We're bidding for framework tenders from regional power utilities that own solar farms, and they want their own crews to wash the panels. So we need a tracked robot that crawls over installed modules and scrubs them, dry or with purified water from a hose. Plan on 200 a year. I'd like parts and assembly under €7,000 each. The tenders give points for repair, so a fitter with hand tools must be able to change the brushes, track belts and batteries on site. Bearings and seals should be standard sizes.

It should clean a strip at least 1 m wide and do 900 m² an hour, working forwards and backwards without turning round at the end of a row. It has to cope with 20° slopes, 150 mm gaps between tables and 5 mm steps between modules. Nothing hard may touch the glass. The operator steers by radio from up to 100 m. The robot must stop by itself at the edge of an array, and someone standing next to it must be able to stop all its drives. Run it on 24 V, at 260 W average, for three hours per charge.

Two people lift it out of a van, so keep it under 65 kg with batteries, and within 1,100 mm long, 1,450 wide and 500 high when packed. It lives outdoors in dust and spray: IP65 for the electrics. The crews' water hose ends in a G1/4 male thread and runs at up to 10 bar. It drags with about 100 N, and when it snags it can pull 400 N sideways or lengthways. That mustn't break anything or let water in.

## Design

**What the brief turns into**

I budget 52 kg. It may come to about 59 kg once weighed, so I check the climb at both. On 20° the weight pulls back with 174 to 198 N (m × 9.81 × sin 20°). The hose adds 100 N. The other main load is a snagged hose: 400 N at the height of its inlet.

**1. Cleaning both ways: two heads**

One brush ahead of the body would mean turning at every row end. One brush under the body would make the body itself over a metre wide. I put a 1,100 mm roller brush at each end.

At work the machine is about 1,400 mm long, beyond the 1,100 limit, so the heads fold up. A powered lift would add two actuators for a movement made twice a day. Instead each head swings 131° by hand on two 16 mm stainless pins, and a 6 mm detent pin locks it upright.

**2. Setting the bristles without touching glass**

Lowered, a steel finger on the head meets a block on the chassis. At the deepest setting the roller's axis is 57 mm above the glass, and the bristles of a new brush, 73 mm in radius, bend by about 16. The block slides 5 mm in slots, backed by a jack screw, which sets the roller's height over a range of 20 mm: higher for a new brush, lower as it wears. At the deepest setting the hood's lip is 24 mm above the glass, less up to 8 mm (estimated) as the bars give.

**3. Turning the brush within 1,450 mm**

A 138 mm motor in line with the roller would end 745 mm from the middle. With the heads turned half round to each other, that makes 1,490 mm. So the motor lies under the head beam and drives the roller 1:1 by a 15 mm wide 5M belt, and the width is 1,300 mm.

The motor gives 4.8 N·m at 250 rpm, or 84 N at the 57 mm working radius. The roller is a 25 × 2 aluminium tube in two 6003 bearings. Spread along the tube, those 84 N bend it 2.9 mm (5WL³/384EI), and the motor's 9 N·m peak 5.4 mm, about a third of the bristles' 16.

**4. Climbing and steering**

Each track has its own 60 W gear motor with a power-off brake, so the robot steers by speed difference. The 24-tooth T10 pulley moves the belt 240 mm a turn: at 78 rpm, 18.7 m/min. Rated torque of 6 N·m at 38.2 mm gives 157 N a track, 314 N in all; the 14 N·m peak gives 733 N.

A pulley hung on the gearbox's 12 mm shaft would see 366 N at 76 mm, about 164 MPa in bending, and would load the gearbox's bearings. A separate 20 mm stainless shaft therefore runs in a 6804 bearing at the side plate and a 6001 in an outer plate. Its keyed socket has 0.1 mm of play on the motor shaft, so it passes torque only.

**5. Gaps, steps and edges**

Pulley axles 430 mm apart leave 215 mm from the middle to the last support. A centre of mass taken at 120 mm high moves 44 mm on 20°, leaving 171 mm for a 150 mm gap without the hose. The hose's 100 N, 310 mm up, moves the load another 65 mm when it pulls downhill (31 N·m / 479 N), and the 106 mm left is too little. Four road axles a side carry the belt between the pulleys. The floor is 10 mm above the glass, with 45° ramps at its ends.

Four ultrasonic sensors look down 345 mm from the middle. They must ignore a gap, so the robot may travel 150 mm before it brakes. The edge is then still 195 mm ahead of the middle, or 151 mm after allowing for the downhill shift.

**6. Keeping water out at 200 a year**

A moulded or cast body would need costly tools, so the price aim rules it out. The body is a tub of 2 mm 5052 sheet: one folded strip and two side walls, welded all round. Side plates of 6 mm 6061 and stock 20 × 40 slotted profile carry the loads outside it. A deck bedded in sealant has one hatch, closed by a lid on soft foam with four 500 N latches.

**7. The hose**

The inlet swivels on the centre line, so that drag loads both tracks alike, and is 310 mm above the glass to clear the beacon. A 400 N snag puts 42.8 N·m on the manifold's foot, about 930 N on each of two M5 screws. A box-section frame bonded under the lid spreads this. A sideways snag adds about 69 N to each far latch (400 N × 114 mm / 332 mm / 2).

**8. Power and leads**

Two 25.6 V, 20 Ah LiFePO4 packs hold 1,024 Wh: 3.9 h at 260 W. Each has its own fuse and lifts out through the hatch. The stop button opens the contactor's coil circuit, which cuts all four drives and lets the track brakes fall in. Each head has one 9 mm cable with an in-line connector and one 8 mm water tube to four nozzles.

**Making it**

- Sheet and plate: laser-cut, then folded or machined. Bends come before welding, and powder coat after.
- Beams and rails: slotted profile, sawn, drilled and tapped.
- Track pulleys: sawn from toothed bar; one set of track pieces serves both sides.
- Hinge halves: milled and reamed. Shafts, axles and acetal road wheels: turned.
- Belt cover: vacuum-formed ASA, which needs draft and only a simple tool.
- Bought: motors, belts, brushes, bearings, seals, packs, drivers, sensors, latches, handles and water fittings.

**Assembly and service**

1. Press in nuts and studs, weld the tub, fit drain, vent, charge socket and aerial.
2. Bolt on side plates, rails and cross bars; add hinge arms, sensors and depth stops.
3. Fit track motors, shafts, bogies, idlers and outer plates. Slip on the belts and tension them.
4. Fit electrics and deck, then packs and lid. Take the vent out, leak-test through its hole and refit it.
5. Build each head on its beam, pin it on, connect it and set the bristle depth.

To change a track belt, let the idler in by up to 15 mm; the guide rib is free after 13.5. To change a brush, take off the idle end plate (four screws) and its stub shaft, and draw the brush off.

**Check against the brief**

- Strip 1 m: met, 1,100 mm, both ways.
- 900 m²/h: not shown yet. The full brush width gives 1,235 m²/h, and 1 m strips with overlap 1,123. That leaves a fifth of each hour for changing strips, which is to be timed.
- 20° slope: to be tested. The climb and hose need 274 to 298 N of the 314 N rated, which leaves little for rolling and brush drag. At the 65 kg limit they would need 318 N, a miss, so the track motors need a higher rated torque, set once both drags are measured; their heat must be tested at the final weight. Peak torque covers short climbs; motor heat and grip on wet glass are open. The tread needs a friction of 0.57 (274 N / 479 N) plus what the brush drag takes, and must be changed if it measures less.
- 150 mm gaps: to be tested when dry; on 20° the geometry leaves 21 mm, with the centre of mass only estimated. Missed on a 20° climb with the hose at full drag, where 106 mm is left. The pulley axles must stand 560 mm apart, which leaves 171 mm (280 − 44 − 65); the longer tracks add weight to the climb. 5 mm steps: 10 mm under the floor; belt deflection to be tested.
- Nothing hard on the glass: met on flat glass with the head on its stop, if the bars give no more than estimated, which is to be measured. The hood's lip then keeps 16 mm (24 − 8). Tipping over a 5 mm step takes about 11 of these on the level (5 × 485 / 215), and can take them all on a 20° slope with the hose. This must be tested with the longer tracks, and the deepest setting raised if the lip comes too near. Missed if a head is dropped: the stop is too soft to keep the hood off. Each head needs a damper, its force to be worked out and drop-tested; it adds cost and weight.
- Radio at 100 m: to be tested. The stub aerial is at the rear, and the body shades the forward half; if the range is short there, the aerial must move onto the lid.
- Stopping at edges: to be tested on wet glass at 20°, where braking must take less than the 151 mm left. Stop button: met for all drives.
- 24 V, 260 W, three hours: met on capacity, 3.9 h. The average draw is to be measured; at the full rated 21 A the packs last 1.9 h.
- Under 65 kg: to be weighed. The 52 to 59 kg leave as little as 6 kg for the dampers, longer tracks, stronger track motors and hose coupling.
- Packed size: under 960 × 1,300 × about 435 mm as drawn. The longer tracks bring the length to 1,090 mm at most (960 + 560 − 430), to be checked in the new layout.
- IP65: designed in for body and brush motors, to be tested. Missed by the brush motors' fans, which are IP55; their boxes are only splash guards. Fans of IP65 or better must replace them, at some cost.
- Hose: G1/4 met; 10 bar is within the fittings' 16 bar rating. Strength and sealing under a 400 N snag are to be tested. A lengthways snag makes 124 N·m against 110 to 124 from the weight, so one end can lift and tip the other end's hood towards the glass. The inlet needs a self-closing breakaway coupling, which must hold the 100 N drag but let go below 133 N: that tips even the longer robot over a gap on 20° (479 N × (280 − 150 − 44) mm / 310 mm). Its release is to be tested at 0 and 10 bar, as the water also pushes it apart.
- Field repair: met. Standard sizes: met for bearings and thread seals. Missed by the shaft seals, as 24 × 32 × 5 isn't a DIN 3760 size, and by the lid's gasket, which is cut to its own size. The seal must come from that standard's list, with shaft and housing turned to suit, and the gasket from stock foam strip, its joints leak-tested.
- €7,000: not costed. Parts must be quoted at 200 a year and assembly timed, with the changes below, before the bid. Stock profile, laser-cut sheet, repeated track pieces and hand-swung heads serve it.

**Open points**

The model that follows doesn't show these changes yet.

- Needed before release: head dampers, longer tracks, stronger track motors, hose coupling, fans, shaft seals, gasket strip.

design.py (build123d, millimetres) builds the pieces and their assembly, and ends with product, the parts list, where each made piece names the folder of its shop programs. Its other words: bodies: what moves as one, the first standing still; joins: how the copies of a body hold; joints: a tree, each at 0 in the pose drawn; stops: copies that meet at the end of a range; couples: gears, screws, belts and cables; rolls: how it runs on the floor; cables: drawn only; order: each copy with the way it comes from, and how far; show: about six seconds of the product at work; along: threaded on before the wire is fixed; yearly: how many are made in a year; spec: the ratings, loads, sizes and flows of such a product; drives: what moves each axis. Part 1 of 4:

FILE: design.py
"""Tracked solar panel cleaning robot with two roller brush heads, drawn with both heads swung up.

X is travel, Y is across, Z is up. The left track and the front end are laid out once; the right
track and the rear end are the same pieces, turned half round.
"""
import math

from build123d import *


# ---------------------------------------------------------------- standards
PITCH = {3: 0.5, 4: 0.7, 5: 0.8, 6: 1, 8: 1.25, 10: 1.5}  # ISO metric coarse
CLEAR = {3: 3.4, 4: 4.5, 5: 5.5, 6: 6.6, 8: 8.5, 10: 10.5}
G18, G18_PITCH = 9.73, 0.907  # ISO 228 G1/8
G14, G14_PITCH, G14_CORE = 13.16, 1.337, 11.8  # ISO 228 G1/4
CLINCH_HOLE, STUD_HOLE, STANDOFF_HOLE, RIVET_HOLE = 6.4, 4, 4.2, 3.1
BEARINGS = {"6001": (12, 28, 8, 17.1), "6002": (15, 32, 9, 20.4), "6003": (17, 35, 10, 22.8), "6804": (20, 32, 7, 23.8)}
CIRCLIPS = {15: (14.3, 1), 17: (16.2, 1), 20: (19, 1.2)}  # DIN 471: groove, thickness
CLIP_GROOVE, CLIP_PLAY = 1.1, 0.1  # DIN 471 groove for the clips of 15 and 17; room between clip and bearing
SEAT_FIT, SLIP_FIT = 0.01, 0.03  # over the size under a bearing (k5), under it in a hub or bush
SEATS = {name: (outside - 0.02, wide) for name, (_, outside, wide, _) in BEARINGS.items()}  # bore (N7) and depth for a pressed outer ring
SLIP_SEATS = {name: outside + 0.02 for name, (_, outside, _, _) in BEARINGS.items()}  # bore (H7) for an outer ring that slides in
COUNTERBORES = {4: (8, 4.5), 5: (9, 5.5)}  # for cap screws
BONDED_SEALS, BONDED_T, BONDED_LIP = {G18: (10.37, 12.35, 15.88), G14: (13.74, 16.2, 20.57)}, 2.03, 0.3  # bore of the lip, bore and outside of the ring; the lip stands proud until tightened
EDGE = 0.5  # lead-in chamfer
EDGE_BREAK = 0.3  # on the cut edges of pieces too long to tumble
BOTH = (-1, 1)

# Slotted profile 20 x 40, slot 6
BAR_W, BAR_H, BAR_CORE = 20, 40, 4.2
SLOT_MOUTH, SLOT_LIP, SLOT_W, SLOT_KNEE, SLOT_FLOOR, SLOT_DEPTH = 6.2, 1.6, 11, 3.4, 5.8, 6
SLOTS = (-BAR_H / 4, BAR_H / 4)  # the two slots of a wide face, and the two core holes
BAR_TAP = 16  # thread in the core holes

# ---------------------------------------------------------------- body
BODY_X, BODY_Y = 318, 214  # half length; half width between the side plates
SIDE_T = 6
SIDE_Y = BODY_Y + SIDE_T
FLOOR_Z, WELL_X, SHELF_Z, RAMP = 10, 268, 106, 40  # the tub's stepped ends; the tracks meet a step before its 45 degree ramps do
RAMP_X = WELL_X - RAMP
EAR_X, EAR_Z = 285, 74
NOTCH_X, NOTCH_Z = 160, 104  # the side plate is cut away behind the rail
DECK_Z, LID_Z = 182.5, 203.5
TRAY_T, SKIN_T = 2, 1.5
TUB_X, TUB_Y = BODY_X - 1, BODY_Y - TRAY_T  # the welded tub ends 1 short of the cross bars; half width inside it
RIM_Z, RIM_W = DECK_Z - SKIN_T, 22  # its flat rim
DECK_Y, DECK_DROP = 223, 15.5
WALL_RIM_BOLTS, END_RIM_BOLTS, DECK_HOLE = [(x, 202) for x in (-250, 0, 250)], [(305, y) for y in (-90, 90)], 7  # wide holes take up the tub's tolerance
HATCH_X, HATCH_Y, UPSTAND = 290, 192, 15.5
LID_Y, LID_T, LID_SEAM = 217, 2, 0.2  # its four corners close to a narrow seam, which is welded and dressed
LID_UNDER = LID_Z - LID_T
GASKET_W, GASKET_T = 14, 8  # soft closed-cell EPDM (ASTM D1056 2A1); the rim sinks 3 into it, and 2.3 at mid-side, where the lid bows most
LID_TUBE, LID_RIB_X, LID_RIB_Y = (20, 30, 1.5), 282, 174  # a rib on edge inside each long side of the gasket, and a cross member laid flat under the manifold
LID_CROSS_Y = LID_RIB_Y - LID_TUBE[0] / 2
GUIDE_T, GUIDE_PLAY = 4, 1  # a plate at each corner of the deck shuts the upstands' reliefs and centres the lid by its skirts
DECK_X, GUIDE_Y = BODY_X - LID_T - GUIDE_PLAY, LID_Y - LID_T - GUIDE_PLAY  # the ledge outside the rim drains past the deck's ends
RAIL_Z = 129
RAIL_BOLTS = (-190, 190)
RAIL_HOLES = [(x, RAIL_Z + z) for x in RAIL_BOLTS for z in SLOTS]
FLOOR_BOLTS = [(x, 26) for x in (-120, 0, 120)]
TRAY_BOLTS = FLOOR_BOLTS + [(x, 91) for x in (-255, -170, 170, 255)]
GROMMET_X, GROMMET_Z, GROMMET_HOLE = 304, 89, 10
GLAND_Z, HEAD_GLAND_Y, SENSOR_GLAND_Y, M12_HOLE, M16_HOLE = 86, 120, 172, 12.3, 16.3
AERIAL_Y, VENT_Y, CHARGE_Y, PORTS_Z, AERIAL_HOLE = 60, -60, 60, 163, 6.5  # in the tub's end walls
DRAIN_Y, DRAIN_RISE = -60, 12  # a screw at the foot of the front ramp
LATCH_Y, LATCH_Z, LATCH_RIVETS, KEEPER_Z, KEEPER_RIVETS = 140, 191.5, (-14, 14), 161.5, (-6, 6)  # the levers stand up past the lid's edge
BEACON_X, GAUGE_X, BUTTON_X, ISOLATOR_X = 0, -165, -213, -268
PANEL_HOLE, GAUGE_HOLE = 22.3, (30, 62)
HANDLE_X, HANDLE_FOOT = 81, 5

CROSS_Y = 338  # half length of a cross bar
CROSS_X = BODY_X + BAR_W / 2
CROSS_FACE = BODY_X + BAR_W
RAIL_Y = SIDE_Y + BAR_W / 2
SENSOR_Y, SENSOR_HOLES, SENSOR_T = 314, (-16, 16), 15

# Batteries and electrics
PACK = (200, 150, 130)
PACK_WELL, PACK_GRIP = (110, 80, 32), (20, 8)  # a sunk handle: the hand's room, and the bridge over it
PACK_Y, PACK_PLAY, PACK_SOCKET = 80, 1, (70, 45)  # play at each face
CHEEK_X, CHEEK_Y, CHEEK_H = PACK[0] / 2 + PACK_PLAY, PACK[1] / 2 + PACK_PLAY + TRAY_T, 134  # a cheek at each end of a pack
CHEEK_FOOT, CHEEK_LIP, CHEEK_TAB = (110, 25), (60, 23), (80, 20)
CHEEK_STUD_X, CHEEK_STUD_Y, THUMB_X = 117, 45, 115
PACK_BAR, PACK_PAD, PAD_T = (250, 30, 3), (180, 30, 3), 6
INSIDE_Z = FLOOR_Z + TRAY_T
TIER_X, TIER, PILLAR_H = 190, (124, 372, 4), 60  # the electrics stand on a plate at each end, above the track motor
TIER_Z = INSIDE_Z + PILLAR_H
TIER_TOP = TIER_Z + TRAY_T
PILLARS = [(140, -117), (218, -117), (174, 10), (140, 122), (174, 122)]
DRIVER, FUSE_BLOCK, CONTACTOR, COMBINER = (90, 60, 24), (80, 44, 24), (48, 44, 40), (60, 44, 24)
FUSE, SMALL_FUSE, REGULATOR, RECEIVER = (60, 24, 20), (36, 14, 16), (80, 44, 24), (38, 26, 12)
DEVICE_EAR, TERMINAL_H = 8, 8  # from a unit's end to its stud; its terminals' height
DRIVER_YS = (-155, -79)  # track, brush
FUSE_BLOCK_AT, SMALL_FUSE_AT, CONTACTOR_AT, COMBINER_AT, FUSES_AT = (185, -23), (215, 10), (175, 42), (175, 92), [(175, 141), (175, 171)]
REGULATOR_AT, RECEIVER_AT = (-185, 23), (-170, -155)
BOARD_AT, BOARD, STANDOFF_H = (-TIER_X, -60), (120, 84, 1.6), 8
BOARD_HOLES = [(x, s * y) for x, y in ((-55, 37), (0, 25), (55, 37)) for s in BOTH]
DEVICES = [  # on the rear plate, on the front plate
    [*[((-TIER_X, -y), DRIVER) for y in DRIVER_YS], (REGULATOR_AT, REGULATOR), (RECEIVER_AT, RECEIVER)],
    [*[((TIER_X, y), DRIVER) for y in DRIVER_YS], (FUSE_BLOCK_AT, FUSE_BLOCK), (SMALL_FUSE_AT, SMALL_FUSE), (CONTACTOR_AT, CONTACTOR), (COMBINER_AT, COMBINER),
     *[(at, FUSE) for at in FUSES_AT]],
]
TIER_STUDS = [[(x + e * (size[0] / 2 + DEVICE_EAR), y) for (x, y), size in devices for e in BOTH] for devices in DEVICES]
CHEEK_STUDS = [(sx * CHEEK_STUD_X, s * PACK_Y + e * CHEEK_STUD_Y) for sx in BOTH for s in BOTH for e in BOTH]
STUDS = CHEEK_STUDS + [(s * x, s * y) for s in BOTH for x, y in PILLARS]
STANDOFFS = [(BOARD_AT[0] + x, BOARD_AT[1] + y) for x, y in BOARD_HOLES]
SUPPLY_PITCH = 3.96  # JST VH
PLUGS = {  # middle of each keyed socket on the control board; each kind has its own series or number of ways
    "supply": (-40, 34), "lid": (-17, 34), "contactor": (5, 34), "receiver": (22, 34), "sensor 1": (39, 34),
    "track 1": (-37, -34), "brush 1": (-13, -34), "track 2": (11, -34), "brush 2": (35, -34),
    "sensor 2": (48, 20), "sensor 3": (48, 3), "sensor 4": (48, -14),
}

# Water inlet: on the lid's centre line, so that the hose drags on both tracks alike, and high enough to swing it over the beacon
MANIFOLD_X, MANIFOLD_H = 214, 74
MANIFOLD_W, MANIFOLD_PORT, MANIFOLD_TAP, MANIFOLD_ACCESS = 30, 22, 10, 9.5
MANIFOLD_BOLTS = [(sx * 8, sy * 10) for sx in BOTH for sy in BOTH]
PORT_THREAD, GALLERY = 10, 8
SPOUT_Z = 31

# ---------------------------------------------------------------- tracks
AXLE_X, AXLE_Z = 215, 42.5
TRACK_Y, TRACK_W = 288, 100
TRACK_IN, TRACK_OUT = TRACK_Y - TRACK_W / 2, TRACK_Y + TRACK_W / 2
T10_PITCH, PULLEY_TEETH, PULLEY_OD = 10, 24, 74.55  # DIN 7721 T10
GAP_MOUTH, GAP_FLOOR, GAP_DEPTH, T10_TOOTH = 5.9, 3.9, 2.6, (5.2, 3.4, 2.5)
LIGHT_HOLES, LIGHT_PCD, LIGHT_D = 8, 48, 10
PULLEY_BORE, RIB_W, RIB_R, RIB_GROOVE = 20, 8, 33, (9, 64.6)
TREAD_PITCH, TREAD_DEPTH = 5, 1.2
OUTER_Y, OUTER_T, OUTER_H, OUTER_HOLE = 341, 10, 50, 20
TAKE_UP, LET_OFF = 4, 15  # the idler's travel out and in; the belt's rib lifts out of both pulleys after 13.5
TRAVEL, TRAVEL_MID = TAKE_UP + LET_OFF, (LET_OFF - TAKE_UP) / 2
BOGIE_T, BOGIE_ENDS, BOGIE_LOW, BOGIE_TOP = 8, (-165, 173), 15, 65
POST_XS, POST_Z, POST_D = (-154, -112, -48, 48, 112, 163), 54.5, 16  # the first leaves the idler its travel
POST_SPIGOT, POST_WASHER = (9, 6), 2.5  # pressed into the bogie plate
POST_L = TRACK_Y - BOGIE_T / 2 - SIDE_Y
TIE_XS, TIE_Z, TIE_D, TIE_BORE, TIE_SHOULDER_Y = (-150, 150), 31, 25, 18, 280  # two ties dowel the bogie and carry the outer plate
TIE_GROOVE, TIE_COUNTERSINK = (15, 343.3, 3), 18.2  # floor, start and width of the set screw's groove; for the M8 head
OUTER_POCKET, SET_SCREW_SINK = 8, 16  # depth of the outer plate's pockets; plain hole over a set screw's thread
WHEEL_XS, WHEEL_D, WHEEL_W, WHEEL_BORE = (-112, -48, 48, 112), 36, 43.5, 12
WHEEL_Z = AXLE_Z - PULLEY_OD / 2 + T10_TOOTH[2] + WHEEL_D / 2
WHEEL_Y = BOGIE_T / 2 + 0.5
ROAD_AXLE_L, ROAD_JOURNAL, ROAD_SEAT, E_GROOVE = 104, 11.8, 12.04, (9, 1.3)
E_CLIP_Y = WHEEL_Y + WHEEL_W + 0.25
GEAR_PCD, GEAR_BOSS, GEAR_SHAFT, GEAR_TAP = 44, 32, 12, 12  # face of both planetary gear motors
TRACK_GEAR_D, TRACK_GEAR_SCREW = 52, 4  # it stands over 4 off the tub's floor and ramp: room for a bead of 2 and for the weldment's tolerance of 1
BRUSH_GEAR_D, BRUSH_GEAR_SCREW = 56, 5
GEAR_HOLES = [(sx * GEAR_PCD / 2 * math.sqrt(0.5), sy * GEAR_PCD / 2 * math.sqrt(0.5)) for sx in BOTH for sy in BOTH]
TRACK_MOTOR_L, TRACK_SHAFT_L, BRUSH_MOTOR_L, BRUSH_SHAFT_L, GEAR_BOSS_L = 178, 24, 138, 42, 4
HOUSING_D, HOUSING_L, HOUSING_SPIGOT, HOUSING_LIP, HOUSING_HOLE = 60, 15, 2.5, 1, 28
SEAL_W = 5
# The drive shaft runs between a 6804 in the housing, which stops it inward, and a 6001 in the outer plate, which stops it outward
SHAFT_Y, SHAFT_COLLAR, END_PLAY = 217, 24, 0.3
SOCKET_D, SOCKET_L, SOCKET_KEYWAY, SOCKET_RELIEF = 12.1, 21, 17, (16.2, 3)  # its play keeps radial load off the gearbox; the slotting tool runs out in the relief
SHAFT_BEARING_Y = SIDE_Y + HOUSING_LIP
SHAFT_COLLAR_Y = SHAFT_BEARING_Y + BEARINGS["6804"][2]
SHAFT_END_Y = OUTER_Y + BEARINGS["6001"][2] - 0.2
TRACK_KEY, END_TAP = (6, 50), 18  # DIN 6885
# The idler's axle slides at both ends, each drawn by its own jack screw, all outside the tub
IDLER_NECK = 20
IDLER_RELIEF_D = 28  # the shoulder bears on the outer ring only
JACK_ENDS, JACK_H, JACK_T, JACK_BOLTS = (-23, 31), 50, 16, (-17.5, 17.5)  # the inner end's block, from the axle
JACK_Y = SIDE_Y + JACK_T / 2
SLIDE_ENDS, SLIDE_H, SLIDE_R, SLIDE_SEAT, SLIDE_PLAY = (-10, 20), 32, 4, 5, 0.15  # the outer end's slide
SLIDE_JACK_X, SLIDE_JACK_DROP, SLIDE_TAP = -18, 11.5, 12  # its screw's head lies in a rebate behind the outer plate's tip
IDLER_END_Y = OUTER_Y + SLIDE_SEAT

# ---------------------------------------------------------------- hinges and depth stop
HINGE_X, HEAD_LEAN, HEAD_SWING, HEAD_TOUCH = 426, 14, 131, 125  # the bristles meet the glass at HEAD_TOUCH; on the stop they bend by 15
TEE_T, TEE_FOOT, TEE_FOOT_L, TEE_BOLTS = 15, 7, 76, (-30, 30)
TEE_DOWELS, DOWEL_D, DOWEL_L = (-18, 18), 5, 10  # they set each foot on its bar
ARM_Y, BUSH_FLANGE, BUSH_SEAT, HINGE_PLAY = 232.5, 1, 18, 0.5
LUG_Y = ARM_Y + TEE_T + BUSH_FLANGE + HINGE_PLAY
ARM_REACH = HINGE_X - CROSS_FACE
LEAN = math.radians(HEAD_LEAN)
LUG_REACH = TEE_FOOT + BAR_H / 2 * (1 + math.sin(LEAN)) / math.cos(LEAN)  # raised, the lug's foot rests on the arm
CLIP_ANGLE = 30
PIN_D, PIN_PLAY, PIN_L, PIN_HEAD, PIN_HOLE, PIN_HOLE_AT = 16, 0.1, 43, (24, 4), 2.5, 35.9
LOCK_D, LOCK_HOLE, LOCK_GRIP, LOCK_R, LOCK_STOW = 6, 6.2, 32, 20, 55  # a pin through lug and arm locks a raised head; at work it is kept in a hole of the arm
LOCK_DRAW, LOCK_EYE, LOCK_RING_R = LOCK_GRIP + 10, 7, 11.75
LOCK_AT = Vector(-LOCK_R, 0).rotate(Axis.Z, (90 - HEAD_LEAN) / 2)  # half way between the two stems

# ---------------------------------------------------------------- heads: the roller's axis is the origin, the beam lies below it
BEAM_Y, BEAM_Z = 595, -115
BEAM_TOP, BEAM_UNDER = BEAM_Z + BAR_W / 2, BEAM_Z - BAR_W / 2
PIN_Z = BEAM_UNDER - LUG_REACH
BRUSH_L, BRUSH_D, BRUSH_CORE, CORE_Y, BRUSH_ROWS, TUFT = 1100, 146, 38, 562, 36, 8
TUBE_D, TUBE_WALL, TUBE_Y, CROSS_SCREW_Y = 25, 2, 580, 556
PLUG_L, STUB_SHOULDER = 50, 22
CORE_NOTCH, CORE_PLAY = 8.8, 1.5  # the cross screws' heads drive the core by open notches, so that it can shrink and grow
RETAINER_XS = (-21, 21)  # two washers hold the driven end's bearing in its seat; the idle end's floats
PLATE_T, PLATE_LIP, PLATE_HOLE, IDLE_R = 12, 2, 30, 29
PLATE_OUT = BEAM_Y + PLATE_T
BRACKET, BRACKET_Z, BRACKET_Y = (40, 60, 6), -60, 566
PLATE_BOLTS = [(x, z) for z in (BRACKET_Z, BEAM_Z) for x in SLOTS]
MOTOR_Z, MOTOR_SLIDE = -155, 3
COVER_R, COVER_LOW_R, COVER_LOW_Z, COVER_T, COVER_IN, COVER_OUT, COVER_EDGE, COVER_PLAY = 29, 34, -160, 2, 597, 650, 5, 0.8
COVER_SCREW_ZS, COVER_SCREW_Y, COVER_DRAFT = (-135, -157), 602, 3
HTD_PITCH, HTD_TEETH, HTD_OD, HTD_W, HTD_Y, HTD_L = 5, 24, 37.05, 15, 610, 28  # HTD 5M
ROLLER_KEY = (4, 20)  # DIN 6885
BOX_Y, BOX_L, BOX_W, BOX_LOW, BOX_TAB, BOX_BOLTS = 500, 160, 70, -189, -107, (-62, 62)
# The motor slides in ready wired: its terminal box hangs through a slot that is open at the box's drive end, and takes the fan's plug out there
LEAD_BOX, LEAD_Y, LEAD_OUT = (22, 30, 52), 500, 43  # width, length, and reach from the motor's axis; its middle; level of gland and socket
LEAD_GLAND, FAN_SOCKET, BOX_SLOT_PLAY = (14, 12), (8, 6), 2
FAN, FAN_T, FAN_HOLES, FAN_OPENING, FAN_PILOT = 60, 25, 50, 56, 4.3
FAN_Z = (BEAM_UNDER + BOX_LOW) / 2
FAN_Y = BOX_Y - BOX_L / 2
BOX_HOLE, BOX_HOLE_Y = 14, FAN_Y + FAN_T + 9  # the fan's lead and its plug leave through a grommet
FINGER_W, FINGER_T, FINGER_X, FINGER_Z, FINGER_BOLTS = 50, 5, 40, -156, (-14, 14)
WORK_ANGLE = math.radians(HEAD_SWING - HEAD_LEAN)
STOP_X = HINGE_X + FINGER_X * math.cos(WORK_ANGLE) + (FINGER_Z - PIN_Z) * math.sin(WORK_ANGLE)  # where the finger's tip lands
NOSE_W, NOSE_T, NOSE_X, NOSE_BOLTS, STOP_BOLT_X, STOP_SLIDE = 94, 5, 396, (-36, -12, 12, 36), 31, 5
STOP_BOLTS = (-29, 29)
NOSE_Z = RAIL_Z - BAR_H / 2 - NOSE_T
STOP_L, STOP_BAR_T, STOP_JACK_DROP = 44, 15, 7  # a jack screw in a bar under the nose backs the block
STOP_SECTION = [(0, 0, 0.5), (-STOP_L, 0, 0.5), (-STOP_L, -14, 1), (-30, -16, 2), (-20, -31, 2), (-13, -31, 1), (-13, -8, 3.9), (-5, -8, 3.9), (-5, -31, 1), (0, -31, 1)]  # x, z, corner radius

HOOD_Y, HOOD_CENTRE, HOOD_R, HOOD_FROM, HOOD_ARC, HOOD_BEND = 607, (4, 8), 97, 210, 78, 2
HOOD_START = (HOOD_CENTRE[0] + HOOD_R * math.cos(math.radians(HOOD_FROM)), HOOD_CENTRE[1] + HOOD_R * math.sin(math.radians(HOOD_FROM)))
HOOD_STEPS = [(-HOOD_ARC, HOOD_R), 5, (70, HOOD_BEND), 25, (-80, HOOD_BEND), 40]
STRAP_Y, STRAP_W, STRAP_T, STRAP_ARC, STRAP_BEND, STRAP_END = 235, 50, 5, 72, 8, 19
NOZZLE_YS, NOZZLE_HOLE, SPRAY_OFF, SPRAY_D, SPRAY_WALL, SPRAY_SEAT = (-450, -150, 150, 450), 10, 22, 8, 1, 8
NOZZLE_HEX, NOZZLE_THREAD, SOCKET_H, SOCKET_THREAD = 16, 12, 9, 8  # a bonded seal lies on each face of the hood, under these two hexagons
LIP_SCREW_YS, LIP_SCREW_AT = (-588, -294, 0, 294, 588), 20  # their tips stand out inside the hood
STRIP_Y, STRIP_T, STRIP_OUT, CLAMP_BAR = 595, 3, 38, (20, 4)
HEAD_CABLE, TRACK_CABLE, SENSOR_CABLE = 9, 8, 4
PLUG_AT, PLUG_WAY = Vector(-26, 345, -156), Vector(-16, -42, 22).normalized()  # the head cable's in-line connector

# ---------------------------------------------------------------- places
X, Y, Z = Vector(1, 0, 0), Vector(0, 1, 0), Vector(0, 0, 1)
UP = (Align.CENTER, Align.CENTER, Align.MIN)
DOWN = (Align.CENTER, Align.CENTER, Align.MAX)
SIDES = [Rot(0, 0, 180), Rot(0, 0, 0)]  # right track and rear end, left track and front end
HEADS = [side * Pos(HINGE_X, 0, RAIL_Z) * Rot(0, -HEAD_LEAN, 0) * Pos(0, 0, -PIN_Z) for side in SIDES]


def facing(x, y, z, way, turn=0):
    """A place whose own Z points along way."""
    return Location(Plane((x, y, z), x_dir=Y if abs(way.X) > 0.5 else X, z_dir=way)) * Rot(0, 0, turn)


def strip_path(start, heading, steps, t):
    """Stations (point, heading) along one face of a folded strip; the metal lies to the left. A step is a flat's length or (angle, inside radius)."""
    stations = [(Vector(*start), heading)]
    for step in steps:
        point, heading = stations[-1]
        ahead, left = X.rotate(Axis.Z, heading), Y.rotate(Axis.Z, heading)
        if isinstance(step, tuple):
            arm = left * (step[1] + t if step[0] > 0 else -step[1])
            stations.append((point + arm - arm.rotate(Axis.Z, step[0]), heading + step[0]))
        else:
            stations.append((point + ahead * step, heading))
    return stations


def hood_place(step, along, y, off=0):
    """A place on a flat of the hood, off its inner face: X runs along the flat, Z points out."""
    point, heading = strip_path(HOOD_START, HOOD_FROM - 90, HOOD_STEPS, SKIN_T)[step]
    return Pos(point.X, y, point.Y) * Rot(0, -heading, 0) * Pos(along, 0, off)


def nozzle_place(y, off=0):
    return hood_place(3, HOOD_STEPS[3] / 2, y, off)


def lip_place(y, off=0):
    return hood_place(5, LIP_SCREW_AT, y, off)


def cover_screw_places(inset):
    """Places on the belt cover's two flanks, inset from their outside; Z points out."""
    slope = math.asin((COVER_LOW_R - COVER_R) / -COVER_LOW_Z)
    return [facing(s * (COVER_R / math.cos(slope) - z * math.tan(slope)), COVER_IN, z, Vector(s * math.cos(slope), 0, math.sin(slope)))
            * Rot(0, COVER_DRAFT, 0) * Pos(COVER_SCREW_Y - COVER_IN, 0, -inset) for s in BOTH for z in COVER_SCREW_ZS]


# ---------------------------------------------------------------- shared features
def folded(start, heading, steps, t):
    """Section of a folded strip."""
    stations = strip_path(start, heading, steps, t)
    with BuildSketch(mode=Mode.PRIVATE) as section:
        with BuildLine():
            for off in (0, t):
                points = [(p + Y.rotate(Axis.Z, h) * off, X.rotate(Axis.Z, h)) for p, h in stations]
                for step, (a, ahead), (b, _) in zip(steps, points, points[1:]):
                    if isinstance(step, tuple):
                        TangentArc(a, b, tangent=ahead)
                    else:
                        Line(a, b)
            for p, h in (stations[0], stations[-1]):
                Line(p, p + Y.rotate(Axis.Z, h) * t)
        make_face()
    return section.sketch


def flange(corner, out, up, length, high, t, relief=True):
    """Folds a flange up from an edge of the sheet, inside radius t. corner: the middle of the line where the two outer faces meet."""
    plane = Plane(corner, x_dir=out, z_dir=out.cross(up))
    if relief:
        with Locations(plane):
            Box(3 * t, t, length + 2 * t, align=(Align.MAX, Align.MIN, Align.CENTER), mode=Mode.SUBTRACT)
    extrude(plane * folded((-3 * t, 0), 0, [t, (90, t), high - 2 * t], t), amount=length / 2, both=True)


def turned(profile):
    """Revolves a half section of (radius, z) corners about Z."""
    revolve(Plane.XZ * Face(Wire.make_polygon(profile)), Axis.Z)


def shaft(steps, start):
    """Half section of a shaft from its steps (diameter, end), with a chamfer at both ends and at each rise."""
    corners, z = [(0, start)], start
    for k, (d, end) in enumerate(steps):
        before, after = steps[k - 1][0] if k else 0, steps[k + 1][0] if k + 1 < len(steps) else 0
        corners += [(max(d / 2 - EDGE, before / 2), z), (d / 2, z + EDGE)] if d > before else [(d / 2, z)]
        corners += [(d / 2, end - EDGE), (max(d / 2 - EDGE, after / 2), end)] if d > after else [(d / 2, end)]
        z = end
    return list(dict.fromkeys(corners + [(0, z)]))


def groove(outside, floor, start, width):
    revolve(Plane.XZ * Face(Wire.make_polygon([(floor / 2, start), (outside, start), (outside, start + width), (floor / 2, start + width)])), Axis.Z, mode=Mode.SUBTRACT)


def sunk(d, depth):
    Cylinder(d / 2, depth, align=DOWN, mode=Mode.SUBTRACT)


def drilled(d, depth):
    """A blind hole with the drill's point."""
    sunk(d, depth)
    with Locations((0, 0, -depth)):
        Cone(0, d / 2, d / 2 / math.tan(math.radians(59)), align=DOWN, mode=Mode.SUBTRACT)


def tap_drill(d):
    return round(d - PITCH[d] + 0.01, 1)


def tap_room(d, depth):
    return depth + 3 * PITCH[d]


def tapped(d, depth):
    drilled(tap_drill(d), tap_room(d, depth))
    sunk(d, depth)


def hexagon(across, z, high):
    with BuildSketch(Plane.XY.offset(z), mode=Mode.PRIVATE) as outline:
        RegularPolygon(across / 2, 6, major_radius=False)
    extrude(outline.sketch, amount=high)


def outline_edges(plate):
    """The edges round both faces of a flat plate."""
    return [edge for face in plate.faces().filter_by(Plane.XY) for edge in face.outer_wire().edges()]


def rounded(corners):
    """An outline from (x, y, corner radius)."""
    with BuildSketch(mode=Mode.PRIVATE) as outline:
        with BuildLine():
            Polyline([c[:2] for c in corners], close=True)
        make_face()
        for r in sorted({c[2] for c in corners if c[2]}):
            fillet([v for v in outline.vertices() if any(c[2] == r and math.dist(c[:2], (v.X, v.Y)) < 1e-6 for c in corners)], r)
    return outline.sketch


def pear(r1, r2, low):
    """Outline round two circles, the second at (0, low)."""
    slope = math.asin((r2 - r1) / -low)
    a, b = (r1 * math.cos(slope), r1 * math.sin(slope)), (r2 * math.cos(slope), low + r2 * math.sin(slope))
    with BuildSketch(mode=Mode.PRIVATE) as outline:
        with BuildLine():
            ThreePointArc(a, (0, r1), (-a[0], a[1]))
            Line((-a[0], a[1]), (-b[0], b[1]))
            ThreePointArc((-b[0], b[1]), (0, low - r2), b)
            Line(b, a)
        make_face()
    return outline.sketch


# ---------------------------------------------------------------- slotted profile
def bar_outline():
    """Corners of the 20 x 40 profile, anticlockwise; the wide faces look along X."""
    half = [(SLOT_MOUTH / 2, 0), (SLOT_MOUTH / 2, SLOT_LIP), (SLOT_W / 2, SLOT_LIP), (SLOT_W / 2, SLOT_KNEE), (SLOT_FLOOR / 2, SLOT_DEPTH)]
    slot = [(-a, deep) for a, deep in half] + half[::-1]
    side = [(BAR_W / 2, -BAR_H / 2, 1.5), *[(BAR_W / 2 - deep, y + a, 0) for y in SLOTS for a, deep in slot],
            (BAR_W / 2, BAR_H / 2, 1.5), *[(-a, BAR_H / 2 - deep, 0) for a, deep in slot]]
    return side + [(-x, -y, r) for x, y, r in side]


BAR_VOID = [(8, -2.7, 0), (8, 2.7, 0), (5.6, 2.7, 0), (2.2, 6, 0), (-2.2, 6, 0), (-5.6, 2.7, 0), (-8, 2.7, 0), (-8, -2.7, 0), (-5.6, -2.7, 0), (-2.2, -6, 0), (2.2, -6, 0), (5.6, -2.7, 0)]


def slotted_bar(half, tap):
    extrude(rounded(bar_outline()) - rounded(BAR_VOID), amount=half, both=True)
    with Locations(*[(0, y, half) for y in SLOTS]):
        sunk(BAR_CORE, 2 * half)
    if tap:
        with Locations(*[facing(0, y, s * half, Z * s) for y in SLOTS for s in BOTH]):
            sunk(5, BAR_TAP)


def make_side_rail():
    with BuildPart() as rail:
        slotted_bar(BODY_X, tap=True)
        with Locations(*[facing(BAR_W / 2, y, z, X) for y in SLOTS for z in RAIL_BOLTS]):
            sunk(CLEAR[5], BAR_W)
    return rail.part


CROSS_SINK = 10


def dowel_spots(middle):
    """Dowel holes on a bar's wide face, for two hinge halves at -middle and middle."""
    return [facing(BAR_W / 2, 0, s * middle + z, X) for s in BOTH for z in TEE_DOWELS]


DOWEL_HOLE = (DOWEL_D + 0.1, 4)


def make_cross_bar():
    with BuildPart() as bar:
        slotted_bar(CROSS_Y, tap=False)
        with Locations(*[facing(BAR_W / 2, y, s * RAIL_Y, X) for y in SLOTS for s in BOTH]):
            sunk(CLEAR[5], BAR_W)
            sunk(CROSS_SINK, SLOT_DEPTH)  # the heads lie under the hinge arms
        with Locations(*dowel_spots(ARM_Y)):
            sunk(*DOWEL_HOLE)
    return bar.part


def make_head_beam():
    with BuildPart() as beam:
        slotted_bar(BEAM_Y, tap=True)
        with Locations(*dowel_spots(LUG_Y)):
            sunk(*DOWEL_HOLE)
    return beam.part


# ---------------------------------------------------------------- body
SIDE_TAPS = {5: [(-AXLE_X + TRAVEL_MID, AXLE_Z + z) for z in JACK_BOLTS], 6: [(x, POST_Z) for x in POST_XS]}
MOTOR_HOLES = [(AXLE_X + x, AXLE_Z + z) for x, z in GEAR_HOLES]
TIE_HOLES = [(x, TIE_Z) for x in TIE_XS]


def make_side_plate(broken=True):
    top = RAIL_Z + BAR_H / 2
    half = [(RAMP_X + 2, FLOOR_Z, 5), (WELL_X + 4, FLOOR_Z + RAMP + 2, 5), (EAR_X, EAR_Z, 3), (BODY_X, EAR_Z, 2), (BODY_X, top, 2), (NOTCH_X, top, 2), (NOTCH_X, NOTCH_Z, 10)]
    with BuildPart() as plate:
        with BuildSketch():
            add(rounded(half + [(-x, z, r) for x, z, r in half[::-1]]))
            with Locations((AXLE_X, AXLE_Z)):  # centres the gearbox and the bearing housing
                Circle(GEAR_BOSS / 2 + 0.01, mode=Mode.SUBTRACT)
            with Locations((-GROMMET_X, GROMMET_Z), (GROMMET_X, GROMMET_Z)):
                Circle(GROMMET_HOLE / 2, mode=Mode.SUBTRACT)
            with Locations(*TRAY_BOLTS, *RAIL_HOLES):
                Circle(CLEAR[5] / 2, mode=Mode.SUBTRACT)
            with Locations(*MOTOR_HOLES):
                Circle(CLEAR[TRACK_GEAR_SCREW] / 2, mode=Mode.SUBTRACT)
            for d, spots in SIDE_TAPS.items():
                with Locations(*spots):
                    Circle(d / 2, mode=Mode.SUBTRACT)
        extrude(amount=SIDE_T)
        if broken:
            chamfer(outline_edges(plate), EDGE_BREAK)
        with Locations(*[(x, z, SIDE_T) for x, z in TIE_HOLES]):
            CounterSinkHole(CLEAR[8] / 2, TIE_COUNTERSINK / 2, counter_sink_angle=90)
        with Locations((AXLE_X, AXLE_Z, SIDE_T)):
            lead_in(GEAR_BOSS + 0.02)
    return plate.part


HEAD_GLAND = facing(WELL_X, HEAD_GLAND_Y, GLAND_Z, X)
SENSOR_GLANDS = [facing(WELL_X, s * SENSOR_GLAND_Y, GLAND_Z, X) for s in BOTH]
KEEPERS = [facing(TUB_X, s * LATCH_Y, KEEPER_Z, X, 180) for s in BOTH]
AERIAL, VENT, CHARGE = facing(-TUB_X, AERIAL_Y, PORTS_Z, -X), facing(TUB_X, VENT_Y, PORTS_Z, X), facing(TUB_X, CHARGE_Y, PORTS_Z, X)
DRAIN = facing(RAMP_X + DRAIN_RISE, DRAIN_Y, FLOOR_Z + DRAIN_RISE, (X - Z).normalized())


def make_floor_tray():
    """Floor, ends and end rims of the tub in one strip; a wall is welded to each edge."""
    t, bend = TRAY_T, 2 * TRAY_T
    knee = bend * math.tan(math.radians(45 / 2))
    end = [(45, t), RAMP * math.sqrt(2) - 2 * knee, (45, t), SHELF_Z - FLOOR_Z - RAMP - knee - t, (-90, t), TUB_X - WELL_X - bend - t, (90, t),
           RIM_Z - SHELF_Z - 2 * bend, (90, t), RIM_W - bend]
    with BuildPart() as tray:
        with BuildSketch(Plane.XZ):
            add(folded((RIM_W - TUB_X, RIM_Z), 180, [*end[::-1], 2 * (RAMP_X - knee), *end], t))
        extrude(amount=TUB_Y, both=True)
        for side in SIDES:
            with Locations(*[side * Pos(x, y, RIM_Z) for x, y in END_RIM_BOLTS]):
                sunk(CLINCH_HOLE, t)
            with Locations(side * HEAD_GLAND):
                sunk(M16_HOLE, t)
            with Locations(*[side * place for place in SENSOR_GLANDS]):
                sunk(M12_HOLE, t)
            with Locations(*[side * place * Pos(x, 0) for place in KEEPERS for x in KEEPER_RIVETS]):
                sunk(RIVET_HOLE, t)
        for place, d in ((AERIAL, AERIAL_HOLE), (VENT, M12_HOLE), (CHARGE, M16_HOLE), (DRAIN, CLINCH_HOLE)):
            with Locations(place):
                sunk(d, t)
        with Locations(*[(x, y, INSIDE_Z) for x, y in STUDS]):
            sunk(STUD_HOLE, t)
    return tray.part


def make_tray_wall():
    """Its Z points into the tub. The seam is welded all round from outside, and the rim's reliefs with it."""
    t, bend = TRAY_T, 2 * TRAY_T
    half = [(RAMP_X, FLOOR_Z, bend), (WELL_X, FLOOR_Z + RAMP, bend), (WELL_X, SHELF_Z, t), (TUB_X, SHELF_Z, bend), (TUB_X, RIM_Z, bend)]
    with BuildPart() as wall:
        with BuildSketch():
            add(rounded(half + [(-x, z, r) for x, z, r in half[::-1]]))
            with Locations((AXLE_X, AXLE_Z)):
                Circle(GEAR_BOSS / 2 + 0.5, mode=Mode.SUBTRACT)
            with Locations(*MOTOR_HOLES):
                Circle(TRACK_GEAR_SCREW / 2 + 0.5, mode=Mode.SUBTRACT)  # room for the side plate's float
            with Locations(*TRAY_BOLTS, *RAIL_HOLES):
                Circle(CLINCH_HOLE / 2, mode=Mode.SUBTRACT)
        extrude(amount=t)
        flange((0, RIM_Z, 0), Y, Z, 2 * (TUB_X - RIM_W), RIM_W, t)
        with Locations(*[facing(x, RIM_Z, BODY_Y - y, Y) for x, y in WALL_RIM_BOLTS]):
            sunk(CLINCH_HOLE, t)
    return wall.part


def make_deck():
    t = SKIN_T
    with BuildPart() as deck:
        with BuildSketch(Plane.XY.offset(DECK_Z)):
            Rectangle(2 * DECK_X, 2 * (DECK_Y - 2 * t))
            Rectangle(2 * HATCH_X, 2 * HATCH_Y, mode=Mode.SUBTRACT)
            with Locations(*[(s * x, s * y) for s in BOTH for x, y in WALL_RIM_BOLTS + END_RIM_BOLTS]):
                Circle(DECK_HOLE / 2, mode=Mode.SUBTRACT)
        extrude(amount=-t)
        for s in BOTH:
            flange((0, s * DECK_Y, DECK_Z), Y * s, -Z, 2 * DECK_X, DECK_DROP, t, relief=False)
            flange((0, s * HATCH_Y, DECK_Z - t), Y * -s, Z, 2 * (HATCH_X - UPSTAND), UPSTAND, t)
            flange((s * HATCH_X, 0, DECK_Z - t), X * -s, Z, 2 * (HATCH_Y - UPSTAND), UPSTAND, t)
    return deck.part


RIM_H = UPSTAND - SKIN_T


def make_hatch_corner():
    t = SKIN_T
    with BuildPart() as corner:  # closes the rim between two upstands
        with BuildSketch(Plane.XZ):
            add(folded((-UPSTAND, 0), 0, [UPSTAND - t, (-90, t), UPSTAND - t], t))
        extrude(amount=RIM_H / 2, both=True)
    return corner.part


def make_lid_guide():
    """Lies on the deck round the outside of a hatch corner, over both reliefs; each is plug-welded against it from below and dressed flush."""
    x, y = HATCH_X + SKIN_T, HATCH_Y + SKIN_T
    x_end, y_end = HATCH_X - UPSTAND, HATCH_Y - UPSTAND
    with BuildPart() as guide:
        with BuildSketch():
            add(rounded([(x, y_end, 0), (DECK_X, y_end, 2), (DECK_X, GUIDE_Y, 5), (x_end, GUIDE_Y, 2), (x_end, y, 0), (x, y, 2 * SKIN_T)]))
        extrude(amount=GUIDE_T / 2, both=True)
    return guide.part


LATCHES = [facing(BODY_X, s * LATCH_Y, LATCH_Z, X, 180) for s in BOTH]


def make_lid():
    t, skirt = LID_T, LID_Z - DECK_Z
    with BuildPart() as lid:
        with BuildSketch(Plane.XY.offset(LID_Z)):
            Rectangle(2 * (BODY_X - 2 * t), 2 * (LID_Y - 2 * t))
            with Locations((BEACON_X, 0), (BUTTON_X, 0), (ISOLATOR_X, 0)):
                Circle(PANEL_HOLE / 2, mode=Mode.SUBTRACT)
            with Locations((GAUGE_X, 0)):
                Rectangle(*GAUGE_HOLE, mode=Mode.SUBTRACT)
            with Locations(*[(MANIFOLD_X + x, y) for x, y in MANIFOLD_BOLTS]):
                Circle(CLEAR[5] / 2, mode=Mode.SUBTRACT)
        extrude(amount=-t)
        for s in BOTH:
            flange((0, s * LID_Y, LID_Z), Y * s, -Z, 2 * (BODY_X - 2 * t), skirt, t, relief=False)
            flange((s * BODY_X, 0, LID_Z), X * s, -Z, 2 * (LID_Y - 2 * t), skirt, t, relief=False)
            with Locations((0, s * (LID_Y - t / 2), DECK_Z)):  # below their bends the skirts run on into the corners
                Box(2 * (BODY_X - t - LID_SEAM), t, skirt - 2 * t, align=UP)
            with Locations((s * (BODY_X - t / 2), 0, DECK_Z)):
                Box(t, 2 * (LID_Y - t - LID_SEAM), skirt - 2 * t, align=UP)
        with Locations(*[side * place * Pos(x, 0) for side in SIDES for place in LATCHES for x in LATCH_RIVETS]):
            sunk(RIVET_HOLE, t)
    return lid.part


def box_tube(wide, high, wall, half):
    """A length of box section along X, hanging under z = 0."""
    Box(2 * half, wide, high, align=DOWN)
    with Locations((0, 0, -wall)):
        Box(2 * half, wide - 2 * wall, high - 2 * wall, align=DOWN, mode=Mode.SUBTRACT)


def make_lid_rib():
    with BuildPart() as rib:
        box_tube(*LID_TUBE, LID_RIB_X)
    return rib.part


LID_CROSS = Pos(MANIFOLD_X, 0, LID_UNDER) * Rot(0, 0, 90)
LID_CROSS_HOLES = [(y, x) for x, y in MANIFOLD_BOLTS]


def make_lid_cross_member():
    """Takes the hose's pull from the manifold to both ribs; the manifold's screws pass its lower wall and bear on the upper."""
    high, wide, wall = LID_TUBE
    with BuildPart() as member:
        box_tube(wide, high, wall, LID_CROSS_Y)
        with Locations(*LID_CROSS_HOLES):
            sunk(CLEAR[5], wall)
        with Locations(*[facing(x, y, -high, -Z) for x, y in LID_CROSS_HOLES]):
            sunk(MANIFOLD_ACCESS, wall)
    return member.part


GASKET_OUT, GASKET_IN = [(2 * HATCH_X + SKIN_T + s * GASKET_W, 2 * HATCH_Y + SKIN_T + s * GASKET_W, r) for s, r in ((1, GASKET_W), (-1, 3))]


def make_lid_gasket():
    with BuildPart() as gasket:
        with BuildSketch():
            RectangleRounded(*GASKET_OUT)
            RectangleRounded(*GASKET_IN, mode=Mode.SUBTRACT)
        extrude(amount=GASKET_T)
    return gasket.part


def make_battery_cheek():
    t = TRAY_T
    with BuildPart() as cheek:
        with BuildSketch(Plane.YZ):
            with Locations((0, CHEEK_H / 2)):
                Rectangle(2 * CHEEK_Y - 4 * t, CHEEK_H - 4 * t)
        extrude(amount=t)
        flange((0, 0, 0), -Z, X, *CHEEK_FOOT, t, relief=False)
        flange((0, 0, CHEEK_H), Z, X, *CHEEK_LIP, t, relief=False)
        for s in BOTH:
            flange((t, s * CHEEK_Y, CHEEK_H / 2), Y * s, -X, *CHEEK_TAB, t, relief=False)
        with Locations(*[(CHEEK_STUD_X - CHEEK_X, s * CHEEK_STUD_Y, t) for s in BOTH]):
            sunk(CLEAR[4], t)
        with Locations((THUMB_X - CHEEK_X, 0, CHEEK_H)):
            sunk(CLINCH_HOLE, t)
    return cheek.part


def make_battery_bar():
    with BuildPart() as bar:
        with BuildSketch():
            RectangleRounded(*PACK_BAR[:2], 4)
            with Locations((-THUMB_X, 0), (THUMB_X, 0)):
                Circle(CLEAR[5] / 2, mode=Mode.SUBTRACT)
        extrude(amount=PACK_BAR[2])
    return bar.part


def make_battery_pad():
    with BuildPart() as pad:
        with BuildSketch():
            RectangleRounded(*PACK_PAD)
        extrude(amount=PAD_T)
    return pad.part


def make_tier(k, standoffs=()):
    """The plate for the electrics at end k."""
    s = BOTH[k]
    with BuildPart() as plate:
        with BuildSketch():
            with Locations((s * TIER_X, 0)):
                RectangleRounded(*TIER)
            for d, spots in ((CLEAR[4], [(s * x, s * y) for x, y in PILLARS]), (STUD_HOLE, TIER_STUDS[k]), (STANDOFF_HOLE, standoffs)):
                for at in spots:
                    with Locations(at):
                        Circle(d / 2, mode=Mode.SUBTRACT)
        extrude(amount=TRAY_T)
    return plate.part


def make_control_plate():
    return make_tier(0, STANDOFFS)


def make_power_plate():
    return make_tier(1)


def make_control_board():
    with BuildPart() as board:
        with BuildSketch():
            Rectangle(*BOARD[:2])
            with Locations(*BOARD_HOLES):
                Circle(1.6, mode=Mode.SUBTRACT)
        extrude(amount=BOARD[2])
    return board.part


MANIFOLD_PORTS = [facing(0, 0, MANIFOLD_H, Z), *[facing(0, s * MANIFOLD_W / 2, MANIFOLD_PORT, Y * s) for s in BOTH]]
MANIFOLD_FEET = [facing(x, y, 0, -Z) for x, y in MANIFOLD_BOLTS]


def make_water_manifold():
    with BuildPart() as block:
        Box(MANIFOLD_W, MANIFOLD_W, MANIFOLD_H, align=UP)
        with Locations(MANIFOLD_PORTS[0]):
            drilled(G14_CORE, MANIFOLD_H - MANIFOLD_PORT)
        with Locations(MANIFOLD_PORTS[1]):
            sunk(G14_CORE, MANIFOLD_W)
        with Locations(*MANIFOLD_PORTS):
            sunk(G14, PORT_THREAD)
        with Locations(*MANIFOLD_FEET):
            tapped(5, MANIFOLD_TAP)
    return block.part


# ---------------------------------------------------------------- tracks; turned pieces have Z where the robot has Y
def pulley_outline():
    """Corners of the toothed pulley bar."""
    mouth, floor = math.sqrt(PULLEY_OD ** 2 - GAP_MOUTH ** 2) / 2, PULLEY_OD / 2 - GAP_DEPTH
    gap = [Vector(mouth, -GAP_MOUTH / 2), Vector(floor, -GAP_FLOOR / 2), Vector(floor, GAP_FLOOR / 2), Vector(mouth, GAP_MOUTH / 2)]
    return [(*tuple(p.rotate(Axis.Z, 360 * k / PULLEY_TEETH))[:2], 0) for k in range(PULLEY_TEETH) for p in gap]


LIGHT_SPOTS = [tuple(Vector(LIGHT_PCD / 2, 0).rotate(Axis.Z, 360 * (k + 0.5) / LIGHT_HOLES))[:2] for k in range(LIGHT_HOLES)]


def toothed_pulley():
    extrude(rounded(pulley_outline()), amount=TRACK_W)
    with Locations(*[(x, y, TRACK_W) for x, y in LIGHT_SPOTS]):
        sunk(LIGHT_D, TRACK_W)
    with Locations((0, 0, TRACK_W)):
        sunk(PULLEY_BORE, TRACK_W)
    groove(PULLEY_OD, RIB_GROOVE[1], (TRACK_W - RIB_GROOVE[0]) / 2, RIB_GROOVE[0])


def lead_in(d):
    Cone(d / 2 - EDGE, d / 2 + EDGE, 2 * EDGE, align=DOWN, mode=Mode.SUBTRACT)


PULLEY_ENDS = [facing(0, 0, 0, -Z), facing(0, 0, TRACK_W, Z)]
PULLEY_KEYWAY = PULLEY_BORE / 2 + 2.8  # DIN 6885


def make_drive_pulley():
    with BuildPart() as pulley:
        toothed_pulley()
        with Locations(*PULLEY_ENDS):
            lead_in(PULLEY_BORE)
        Box(PULLEY_KEYWAY, TRACK_KEY[0], TRACK_W, align=(Align.MIN, Align.CENTER, Align.MIN), mode=Mode.SUBTRACT)
    return pulley.part


def make_idler_pulley():
    with BuildPart() as pulley:
        toothed_pulley()
        with Locations(*PULLEY_ENDS):
            sunk(*SEATS["6002"])
            lead_in(SEATS["6002"][0])
            sunk(IDLER_RELIEF_D, BEARINGS["6002"][2] + 1)
    return pulley.part


DRIVE_SHAFT = shaft([(20 + SEAT_FIT, SHAFT_COLLAR_Y), (SHAFT_COLLAR, TRACK_IN), (20 - SLIP_FIT, OUTER_Y), (12 + SEAT_FIT, SHAFT_END_Y)], SHAFT_Y)
MOTOR_KEYWAY = GEAR_SHAFT / 2 + 1.8  # DIN 6885


def make_drive_shaft():
    with BuildPart() as part:
        turned(DRIVE_SHAFT)
        groove(20, CIRCLIPS[20][0], TRACK_OUT, CIRCLIPS[20][1] + 0.1)
        with Locations(facing(0, 0, SHAFT_Y, -Z)):
            drilled(SOCKET_D, SOCKET_L)
            lead_in(SOCKET_D)
            Box(MOTOR_KEYWAY, 4, SOCKET_KEYWAY, align=(Align.MIN, Align.CENTER, Align.MAX), mode=Mode.SUBTRACT)
            with Locations((0, 0, -SOCKET_KEYWAY)):
                sunk(*SOCKET_RELIEF)
        with Locations((0, 0, SHAFT_END_Y)):
            tapped(8, END_TAP)
        with BuildSketch(Plane((10, 0, TRACK_Y), x_dir=Z, z_dir=X)):
            SlotOverall(*TRACK_KEY[::-1])
        extrude(amount=-3.5, mode=Mode.SUBTRACT)
    return part.part


IDLER_AXLE = shaft([(IDLER_NECK - 0.1, TRACK_IN), (15 - 0.02, IDLER_END_Y)], SIDE_Y + 0.5)  # the standing inner rings slip on (g6)


def make_idler_axle():
    with BuildPart() as axle:
        turned(IDLER_AXLE)
        groove(15, CIRCLIPS[15][0], TRACK_OUT + CLIP_PLAY, CLIP_GROOVE)
        with Locations((0, 0, IDLER_END_Y)):
            tapped(8, END_TAP)
        with Locations(facing(IDLER_NECK / 2, 0, JACK_Y, X)):
            sunk(6, IDLER_NECK)
    return axle.part


HOUSING = shaft([(GEAR_BOSS - SLIP_FIT, 0), (HOUSING_D, HOUSING_L)], -HOUSING_SPIGOT)

def make_bearing_housing():
    with BuildPart() as housing:
        turned(HOUSING)
        with Locations((0, 0, HOUSING_L)):
            sunk(HOUSING_HOLE, HOUSING_L + HOUSING_SPIGOT)
            sunk(SEATS["6804"][0], HOUSING_L - HOUSING_LIP)
            lead_in(SEATS["6804"][0])
        with Locations(*[(x, y, HOUSING_L) for x, y in GEAR_HOLES]):
            sunk(CLEAR[TRACK_GEAR_SCREW], HOUSING_L)
            sunk(*COUNTERBORES[TRACK_GEAR_SCREW])
    return housing.part


def make_jack_block():
    with BuildPart() as block:
        with BuildSketch():
            with Locations((sum(JACK_ENDS) / 2, 0)):
                Rectangle(JACK_ENDS[1] - JACK_ENDS[0], JACK_H)
            with Locations((TRAVEL_MID, 0)):
                SlotCenterToCenter(TRAVEL, IDLER_NECK, mode=Mode.SUBTRACT)
        extrude(amount=JACK_T)
        with Locations(facing(JACK_ENDS[0], 0, JACK_T / 2, -X)):
            sunk(CLEAR[6], -JACK_ENDS[0])
        with Locations(*[(TRAVEL_MID, z, JACK_T) for z in JACK_BOLTS]):
            sunk(CLEAR[5], JACK_T)
            sunk(*COUNTERBORES[5])
    return block.part


SLIDE_L = SLIDE_ENDS[1] - SLIDE_ENDS[0]
SLIDE_JACK_ENDS = [facing(x, -SLIDE_JACK_DROP, OUTER_POCKET / 2, X * s) for s, x in zip(BOTH, SLIDE_ENDS)]


def make_idler_slide():
    with BuildPart() as slide:
        with BuildSketch():
            with Locations((sum(SLIDE_ENDS) / 2, 0)):
                RectangleRounded(SLIDE_L, SLIDE_H, SLIDE_R)
            Circle(CLEAR[8] / 2, mode=Mode.SUBTRACT)
        extrude(amount=OUTER_POCKET)
        with Locations((0, 0, OUTER_POCKET)):
            sunk(15, SLIDE_SEAT)
            lead_in(15)
        with Locations(SLIDE_JACK_ENDS[0]):
            sunk(4, SLIDE_L)
        with Locations(SLIDE_JACK_ENDS[1]):
            drilled(CLEAR[4], SLIDE_L - SLIDE_TAP)
    return slide.part


SLIDE_POCKET = (SLIDE_L + TRAVEL + 2 * SLIDE_PLAY, SLIDE_H + 2 * SLIDE_PLAY, SLIDE_R)
SLIDE_POCKET_X = -AXLE_X + TRAVEL_MID + sum(SLIDE_ENDS) / 2
REBATE_HOLE = facing(-AXLE_X + SLIDE_JACK_X, -SLIDE_JACK_DROP, OUTER_T - OUTER_POCKET / 2, -X)
SET_SCREW_HOLES = [facing(x, OUTER_H / 2, OUTER_T - OUTER_POCKET / 2, Y) for x in TIE_XS]
SET_SCREW_REACH = OUTER_H / 2 + AXLE_Z - TIE_Z


def make_outer_plate(broken=True):
    """Its face at OUTER_T looks at the pulleys."""
    with BuildPart() as plate:
        with BuildSketch():
            SlotCenterToCenter(2 * AXLE_X, OUTER_H)
            with Locations((AXLE_X, 0)):
                Circle(OUTER_HOLE / 2, mode=Mode.SUBTRACT)
            with Locations((-AXLE_X + TRAVEL_MID, 0)):
                SlotCenterToCenter(TRAVEL, CLEAR[8], mode=Mode.SUBTRACT)
        extrude(amount=OUTER_T)
        if broken:
            chamfer(outline_edges(plate), EDGE_BREAK)
        with BuildSketch(Plane.XY.offset(OUTER_T)):
            with Locations((SLIDE_POCKET_X, 0)):
                RectangleRounded(*SLIDE_POCKET)
            with Locations((-AXLE_X + SLIDE_JACK_X, 0)):
                Rectangle(OUTER_H, OUTER_H, align=(Align.MAX, Align.CENTER))
        extrude(amount=-OUTER_POCKET, mode=Mode.SUBTRACT)
        with Locations((AXLE_X, 0, OUTER_T)):
            sunk(SLIP_SEATS["6001"], BEARINGS["6001"][2] + END_PLAY)
            lead_in(SLIP_SEATS["6001"])
        with Locations(*[(x, TIE_Z - AXLE_Z, OUTER_T) for x in TIE_XS]):
            sunk(TIE_BORE, OUTER_POCKET)
            lead_in(TIE_BORE)
        with Locations(*SET_SCREW_HOLES):
            sunk(4, SET_SCREW_REACH)
            drilled(CLEAR[4], SET_SCREW_SINK)
        with Locations(REBATE_HOLE):
            sunk(CLEAR[4], OUTER_POCKET)
    return plate.part


BOGIE_BORES = {WHEEL_BORE: [(x, WHEEL_Z) for x in WHEEL_XS], POST_SPIGOT[0]: [(x, POST_Z) for x in POST_XS], TIE_BORE: TIE_HOLES}


def make_bogie_plate():
    with BuildPart() as plate:
        with BuildSketch():
            add(rounded([(BOGIE_ENDS[0], BOGIE_LOW, 10), (BOGIE_ENDS[1], BOGIE_LOW, 10), (BOGIE_ENDS[1], BOGIE_TOP, 5), (BOGIE_ENDS[0], BOGIE_TOP, 5)]))
        extrude(amount=BOGIE_T)
        for d, spots in BOGIE_BORES.items():
            with Locations(*[(x, z, BOGIE_T) for x, z in spots]):
                sunk(d, BOGIE_T)
                lead_in(d)
    return plate.part


BOGIE_POST = shaft([(POST_D, POST_L), (POST_SPIGOT[0] + 0.04, POST_L + POST_SPIGOT[1])], 0)


def make_bogie_post():
    with BuildPart() as post:
        turned(BOGIE_POST)
        Hole(CLEAR[6] / 2)
    return post.part


TRACK_TIE = shaft([(TIE_D, TIE_SHOULDER_Y), (TIE_BORE - 0.1, OUTER_Y + OUTER_POCKET)], SIDE_Y)


def make_track_tie():
    with BuildPart() as tie:
        turned(TRACK_TIE)
        groove(TIE_BORE, *TIE_GROOVE)
        with Locations(facing(0, 0, SIDE_Y, -Z)):
            tapped(8, END_TAP)
    return tie.part


ROAD_AXLE = shaft([(ROAD_JOURNAL, -BOGIE_T / 2), (ROAD_SEAT, BOGIE_T / 2), (ROAD_JOURNAL, ROAD_AXLE_L / 2)], -ROAD_AXLE_L / 2)


def make_road_axle():
    with BuildPart() as axle:
        turned(ROAD_AXLE)
        for start in (E_CLIP_Y, -E_CLIP_Y - E_GROOVE[1]):
            groove(WHEEL_BORE, E_GROOVE[0], start, E_GROOVE[1])
    return axle.part


ROAD_WHEEL = shaft([(WHEEL_D, WHEEL_W)], 0)


def make_road_wheel():
    with BuildPart() as wheel:
        turned(ROAD_WHEEL)
        Hole(WHEEL_BORE / 2)
        with Locations(facing(0, 0, 0, -Z), facing(0, 0, WHEEL_W, Z)):
            lead_in(WHEEL_BORE)
    return wheel.part


# ---------------------------------------------------------------- hinges and depth stop
LOCK_HOLES = [(LOCK_AT.X, s * LOCK_AT.Y) for s in BOTH]  # one half serves on either side
ARM_HOLES = LOCK_HOLES + [(-LOCK_STOW, 0)]
DOWEL_SEAT = DOWEL_D - 0.02


def make_tee(reach, bore, holes):
    """A hinge half: the pin's axis is Z, the foot's back lies at x = -reach."""
    with BuildPart() as tee:
        with BuildSketch():
            Circle(BAR_H / 2)
            Rectangle(reach, BAR_H, align=(Align.MAX, Align.CENTER))
        extrude(amount=TEE_T / 2, both=True)
        with Locations((-reach, 0, 0)):
            Box(TEE_FOOT, BAR_H, TEE_FOOT_L, align=(Align.MIN, Align.CENTER, Align.CENTER))
        with Locations((0, 0, TEE_T / 2)):
            sunk(bore, TEE_T)
            lead_in(bore)
        with Locations(*[facing(TEE_FOOT - reach, y, z, X) for y in SLOTS for z in TEE_BOLTS]):
            sunk(CLEAR[5], TEE_FOOT)
        with Locations(*[facing(TEE_FOOT - reach, 0, z, X) for z in TEE_DOWELS]):
            sunk(DOWEL_SEAT, TEE_FOOT)
        with Locations(*[(x, y, TEE_T / 2) for x, y in holes]):
            sunk(LOCK_HOLE, TEE_T)
    return tee.part


def make_hinge_arm():
    return make_tee(ARM_REACH, BUSH_SEAT, ARM_HOLES)


def make_hinge_lug():
    return make_tee(LUG_REACH, PIN_D, LOCK_HOLES)


HINGE_PIN = shaft([(PIN_HEAD[0], 0), (PIN_D - PIN_PLAY, PIN_L)], -PIN_HEAD[1])


def make_hinge_pin():
    with BuildPart() as pin:
        turned(HINGE_PIN)
        with Locations(facing(PIN_D / 2, 0, PIN_HOLE_AT, X)):
            sunk(PIN_HOLE, PIN_D)
    return pin.part


def make_nose_plate():
    with BuildPart() as plate:
        with BuildSketch():
            with Locations(((BODY_X + NOSE_X) / 2, 0)):
                RectangleRounded(NOSE_X - BODY_X, NOSE_W, 2)
            with Locations(*[(CROSS_X, y) for y in NOSE_BOLTS]):
                Circle(CLEAR[5] / 2, mode=Mode.SUBTRACT)
            # The block stands at the slots' deep end, for a worn brush: the hood's lip is then 24 over the glass, less up to 8 as the bars give under the head's weight
            with Locations(*[(STOP_X - STOP_BOLT_X + STOP_SLIDE / 2, y) for y in STOP_BOLTS]):
                SlotCenterToCenter(STOP_SLIDE, CLEAR[6], mode=Mode.SUBTRACT)  # its whole length lifts the roller by 20
        extrude(amount=NOSE_T)
    return plate.part


STOP_TAP = 20


def make_stop_block():
    with BuildPart() as block:
        extrude(rounded(STOP_SECTION), amount=NOSE_W / 2, both=True)
        with Locations(*[facing(-STOP_BOLT_X, 0, z, Y) for z in STOP_BOLTS]):
            sunk(6, STOP_TAP)
    return block.part


STOP_BAR_JACK = facing(BAR_W / 2, 0, -STOP_JACK_DROP, X)
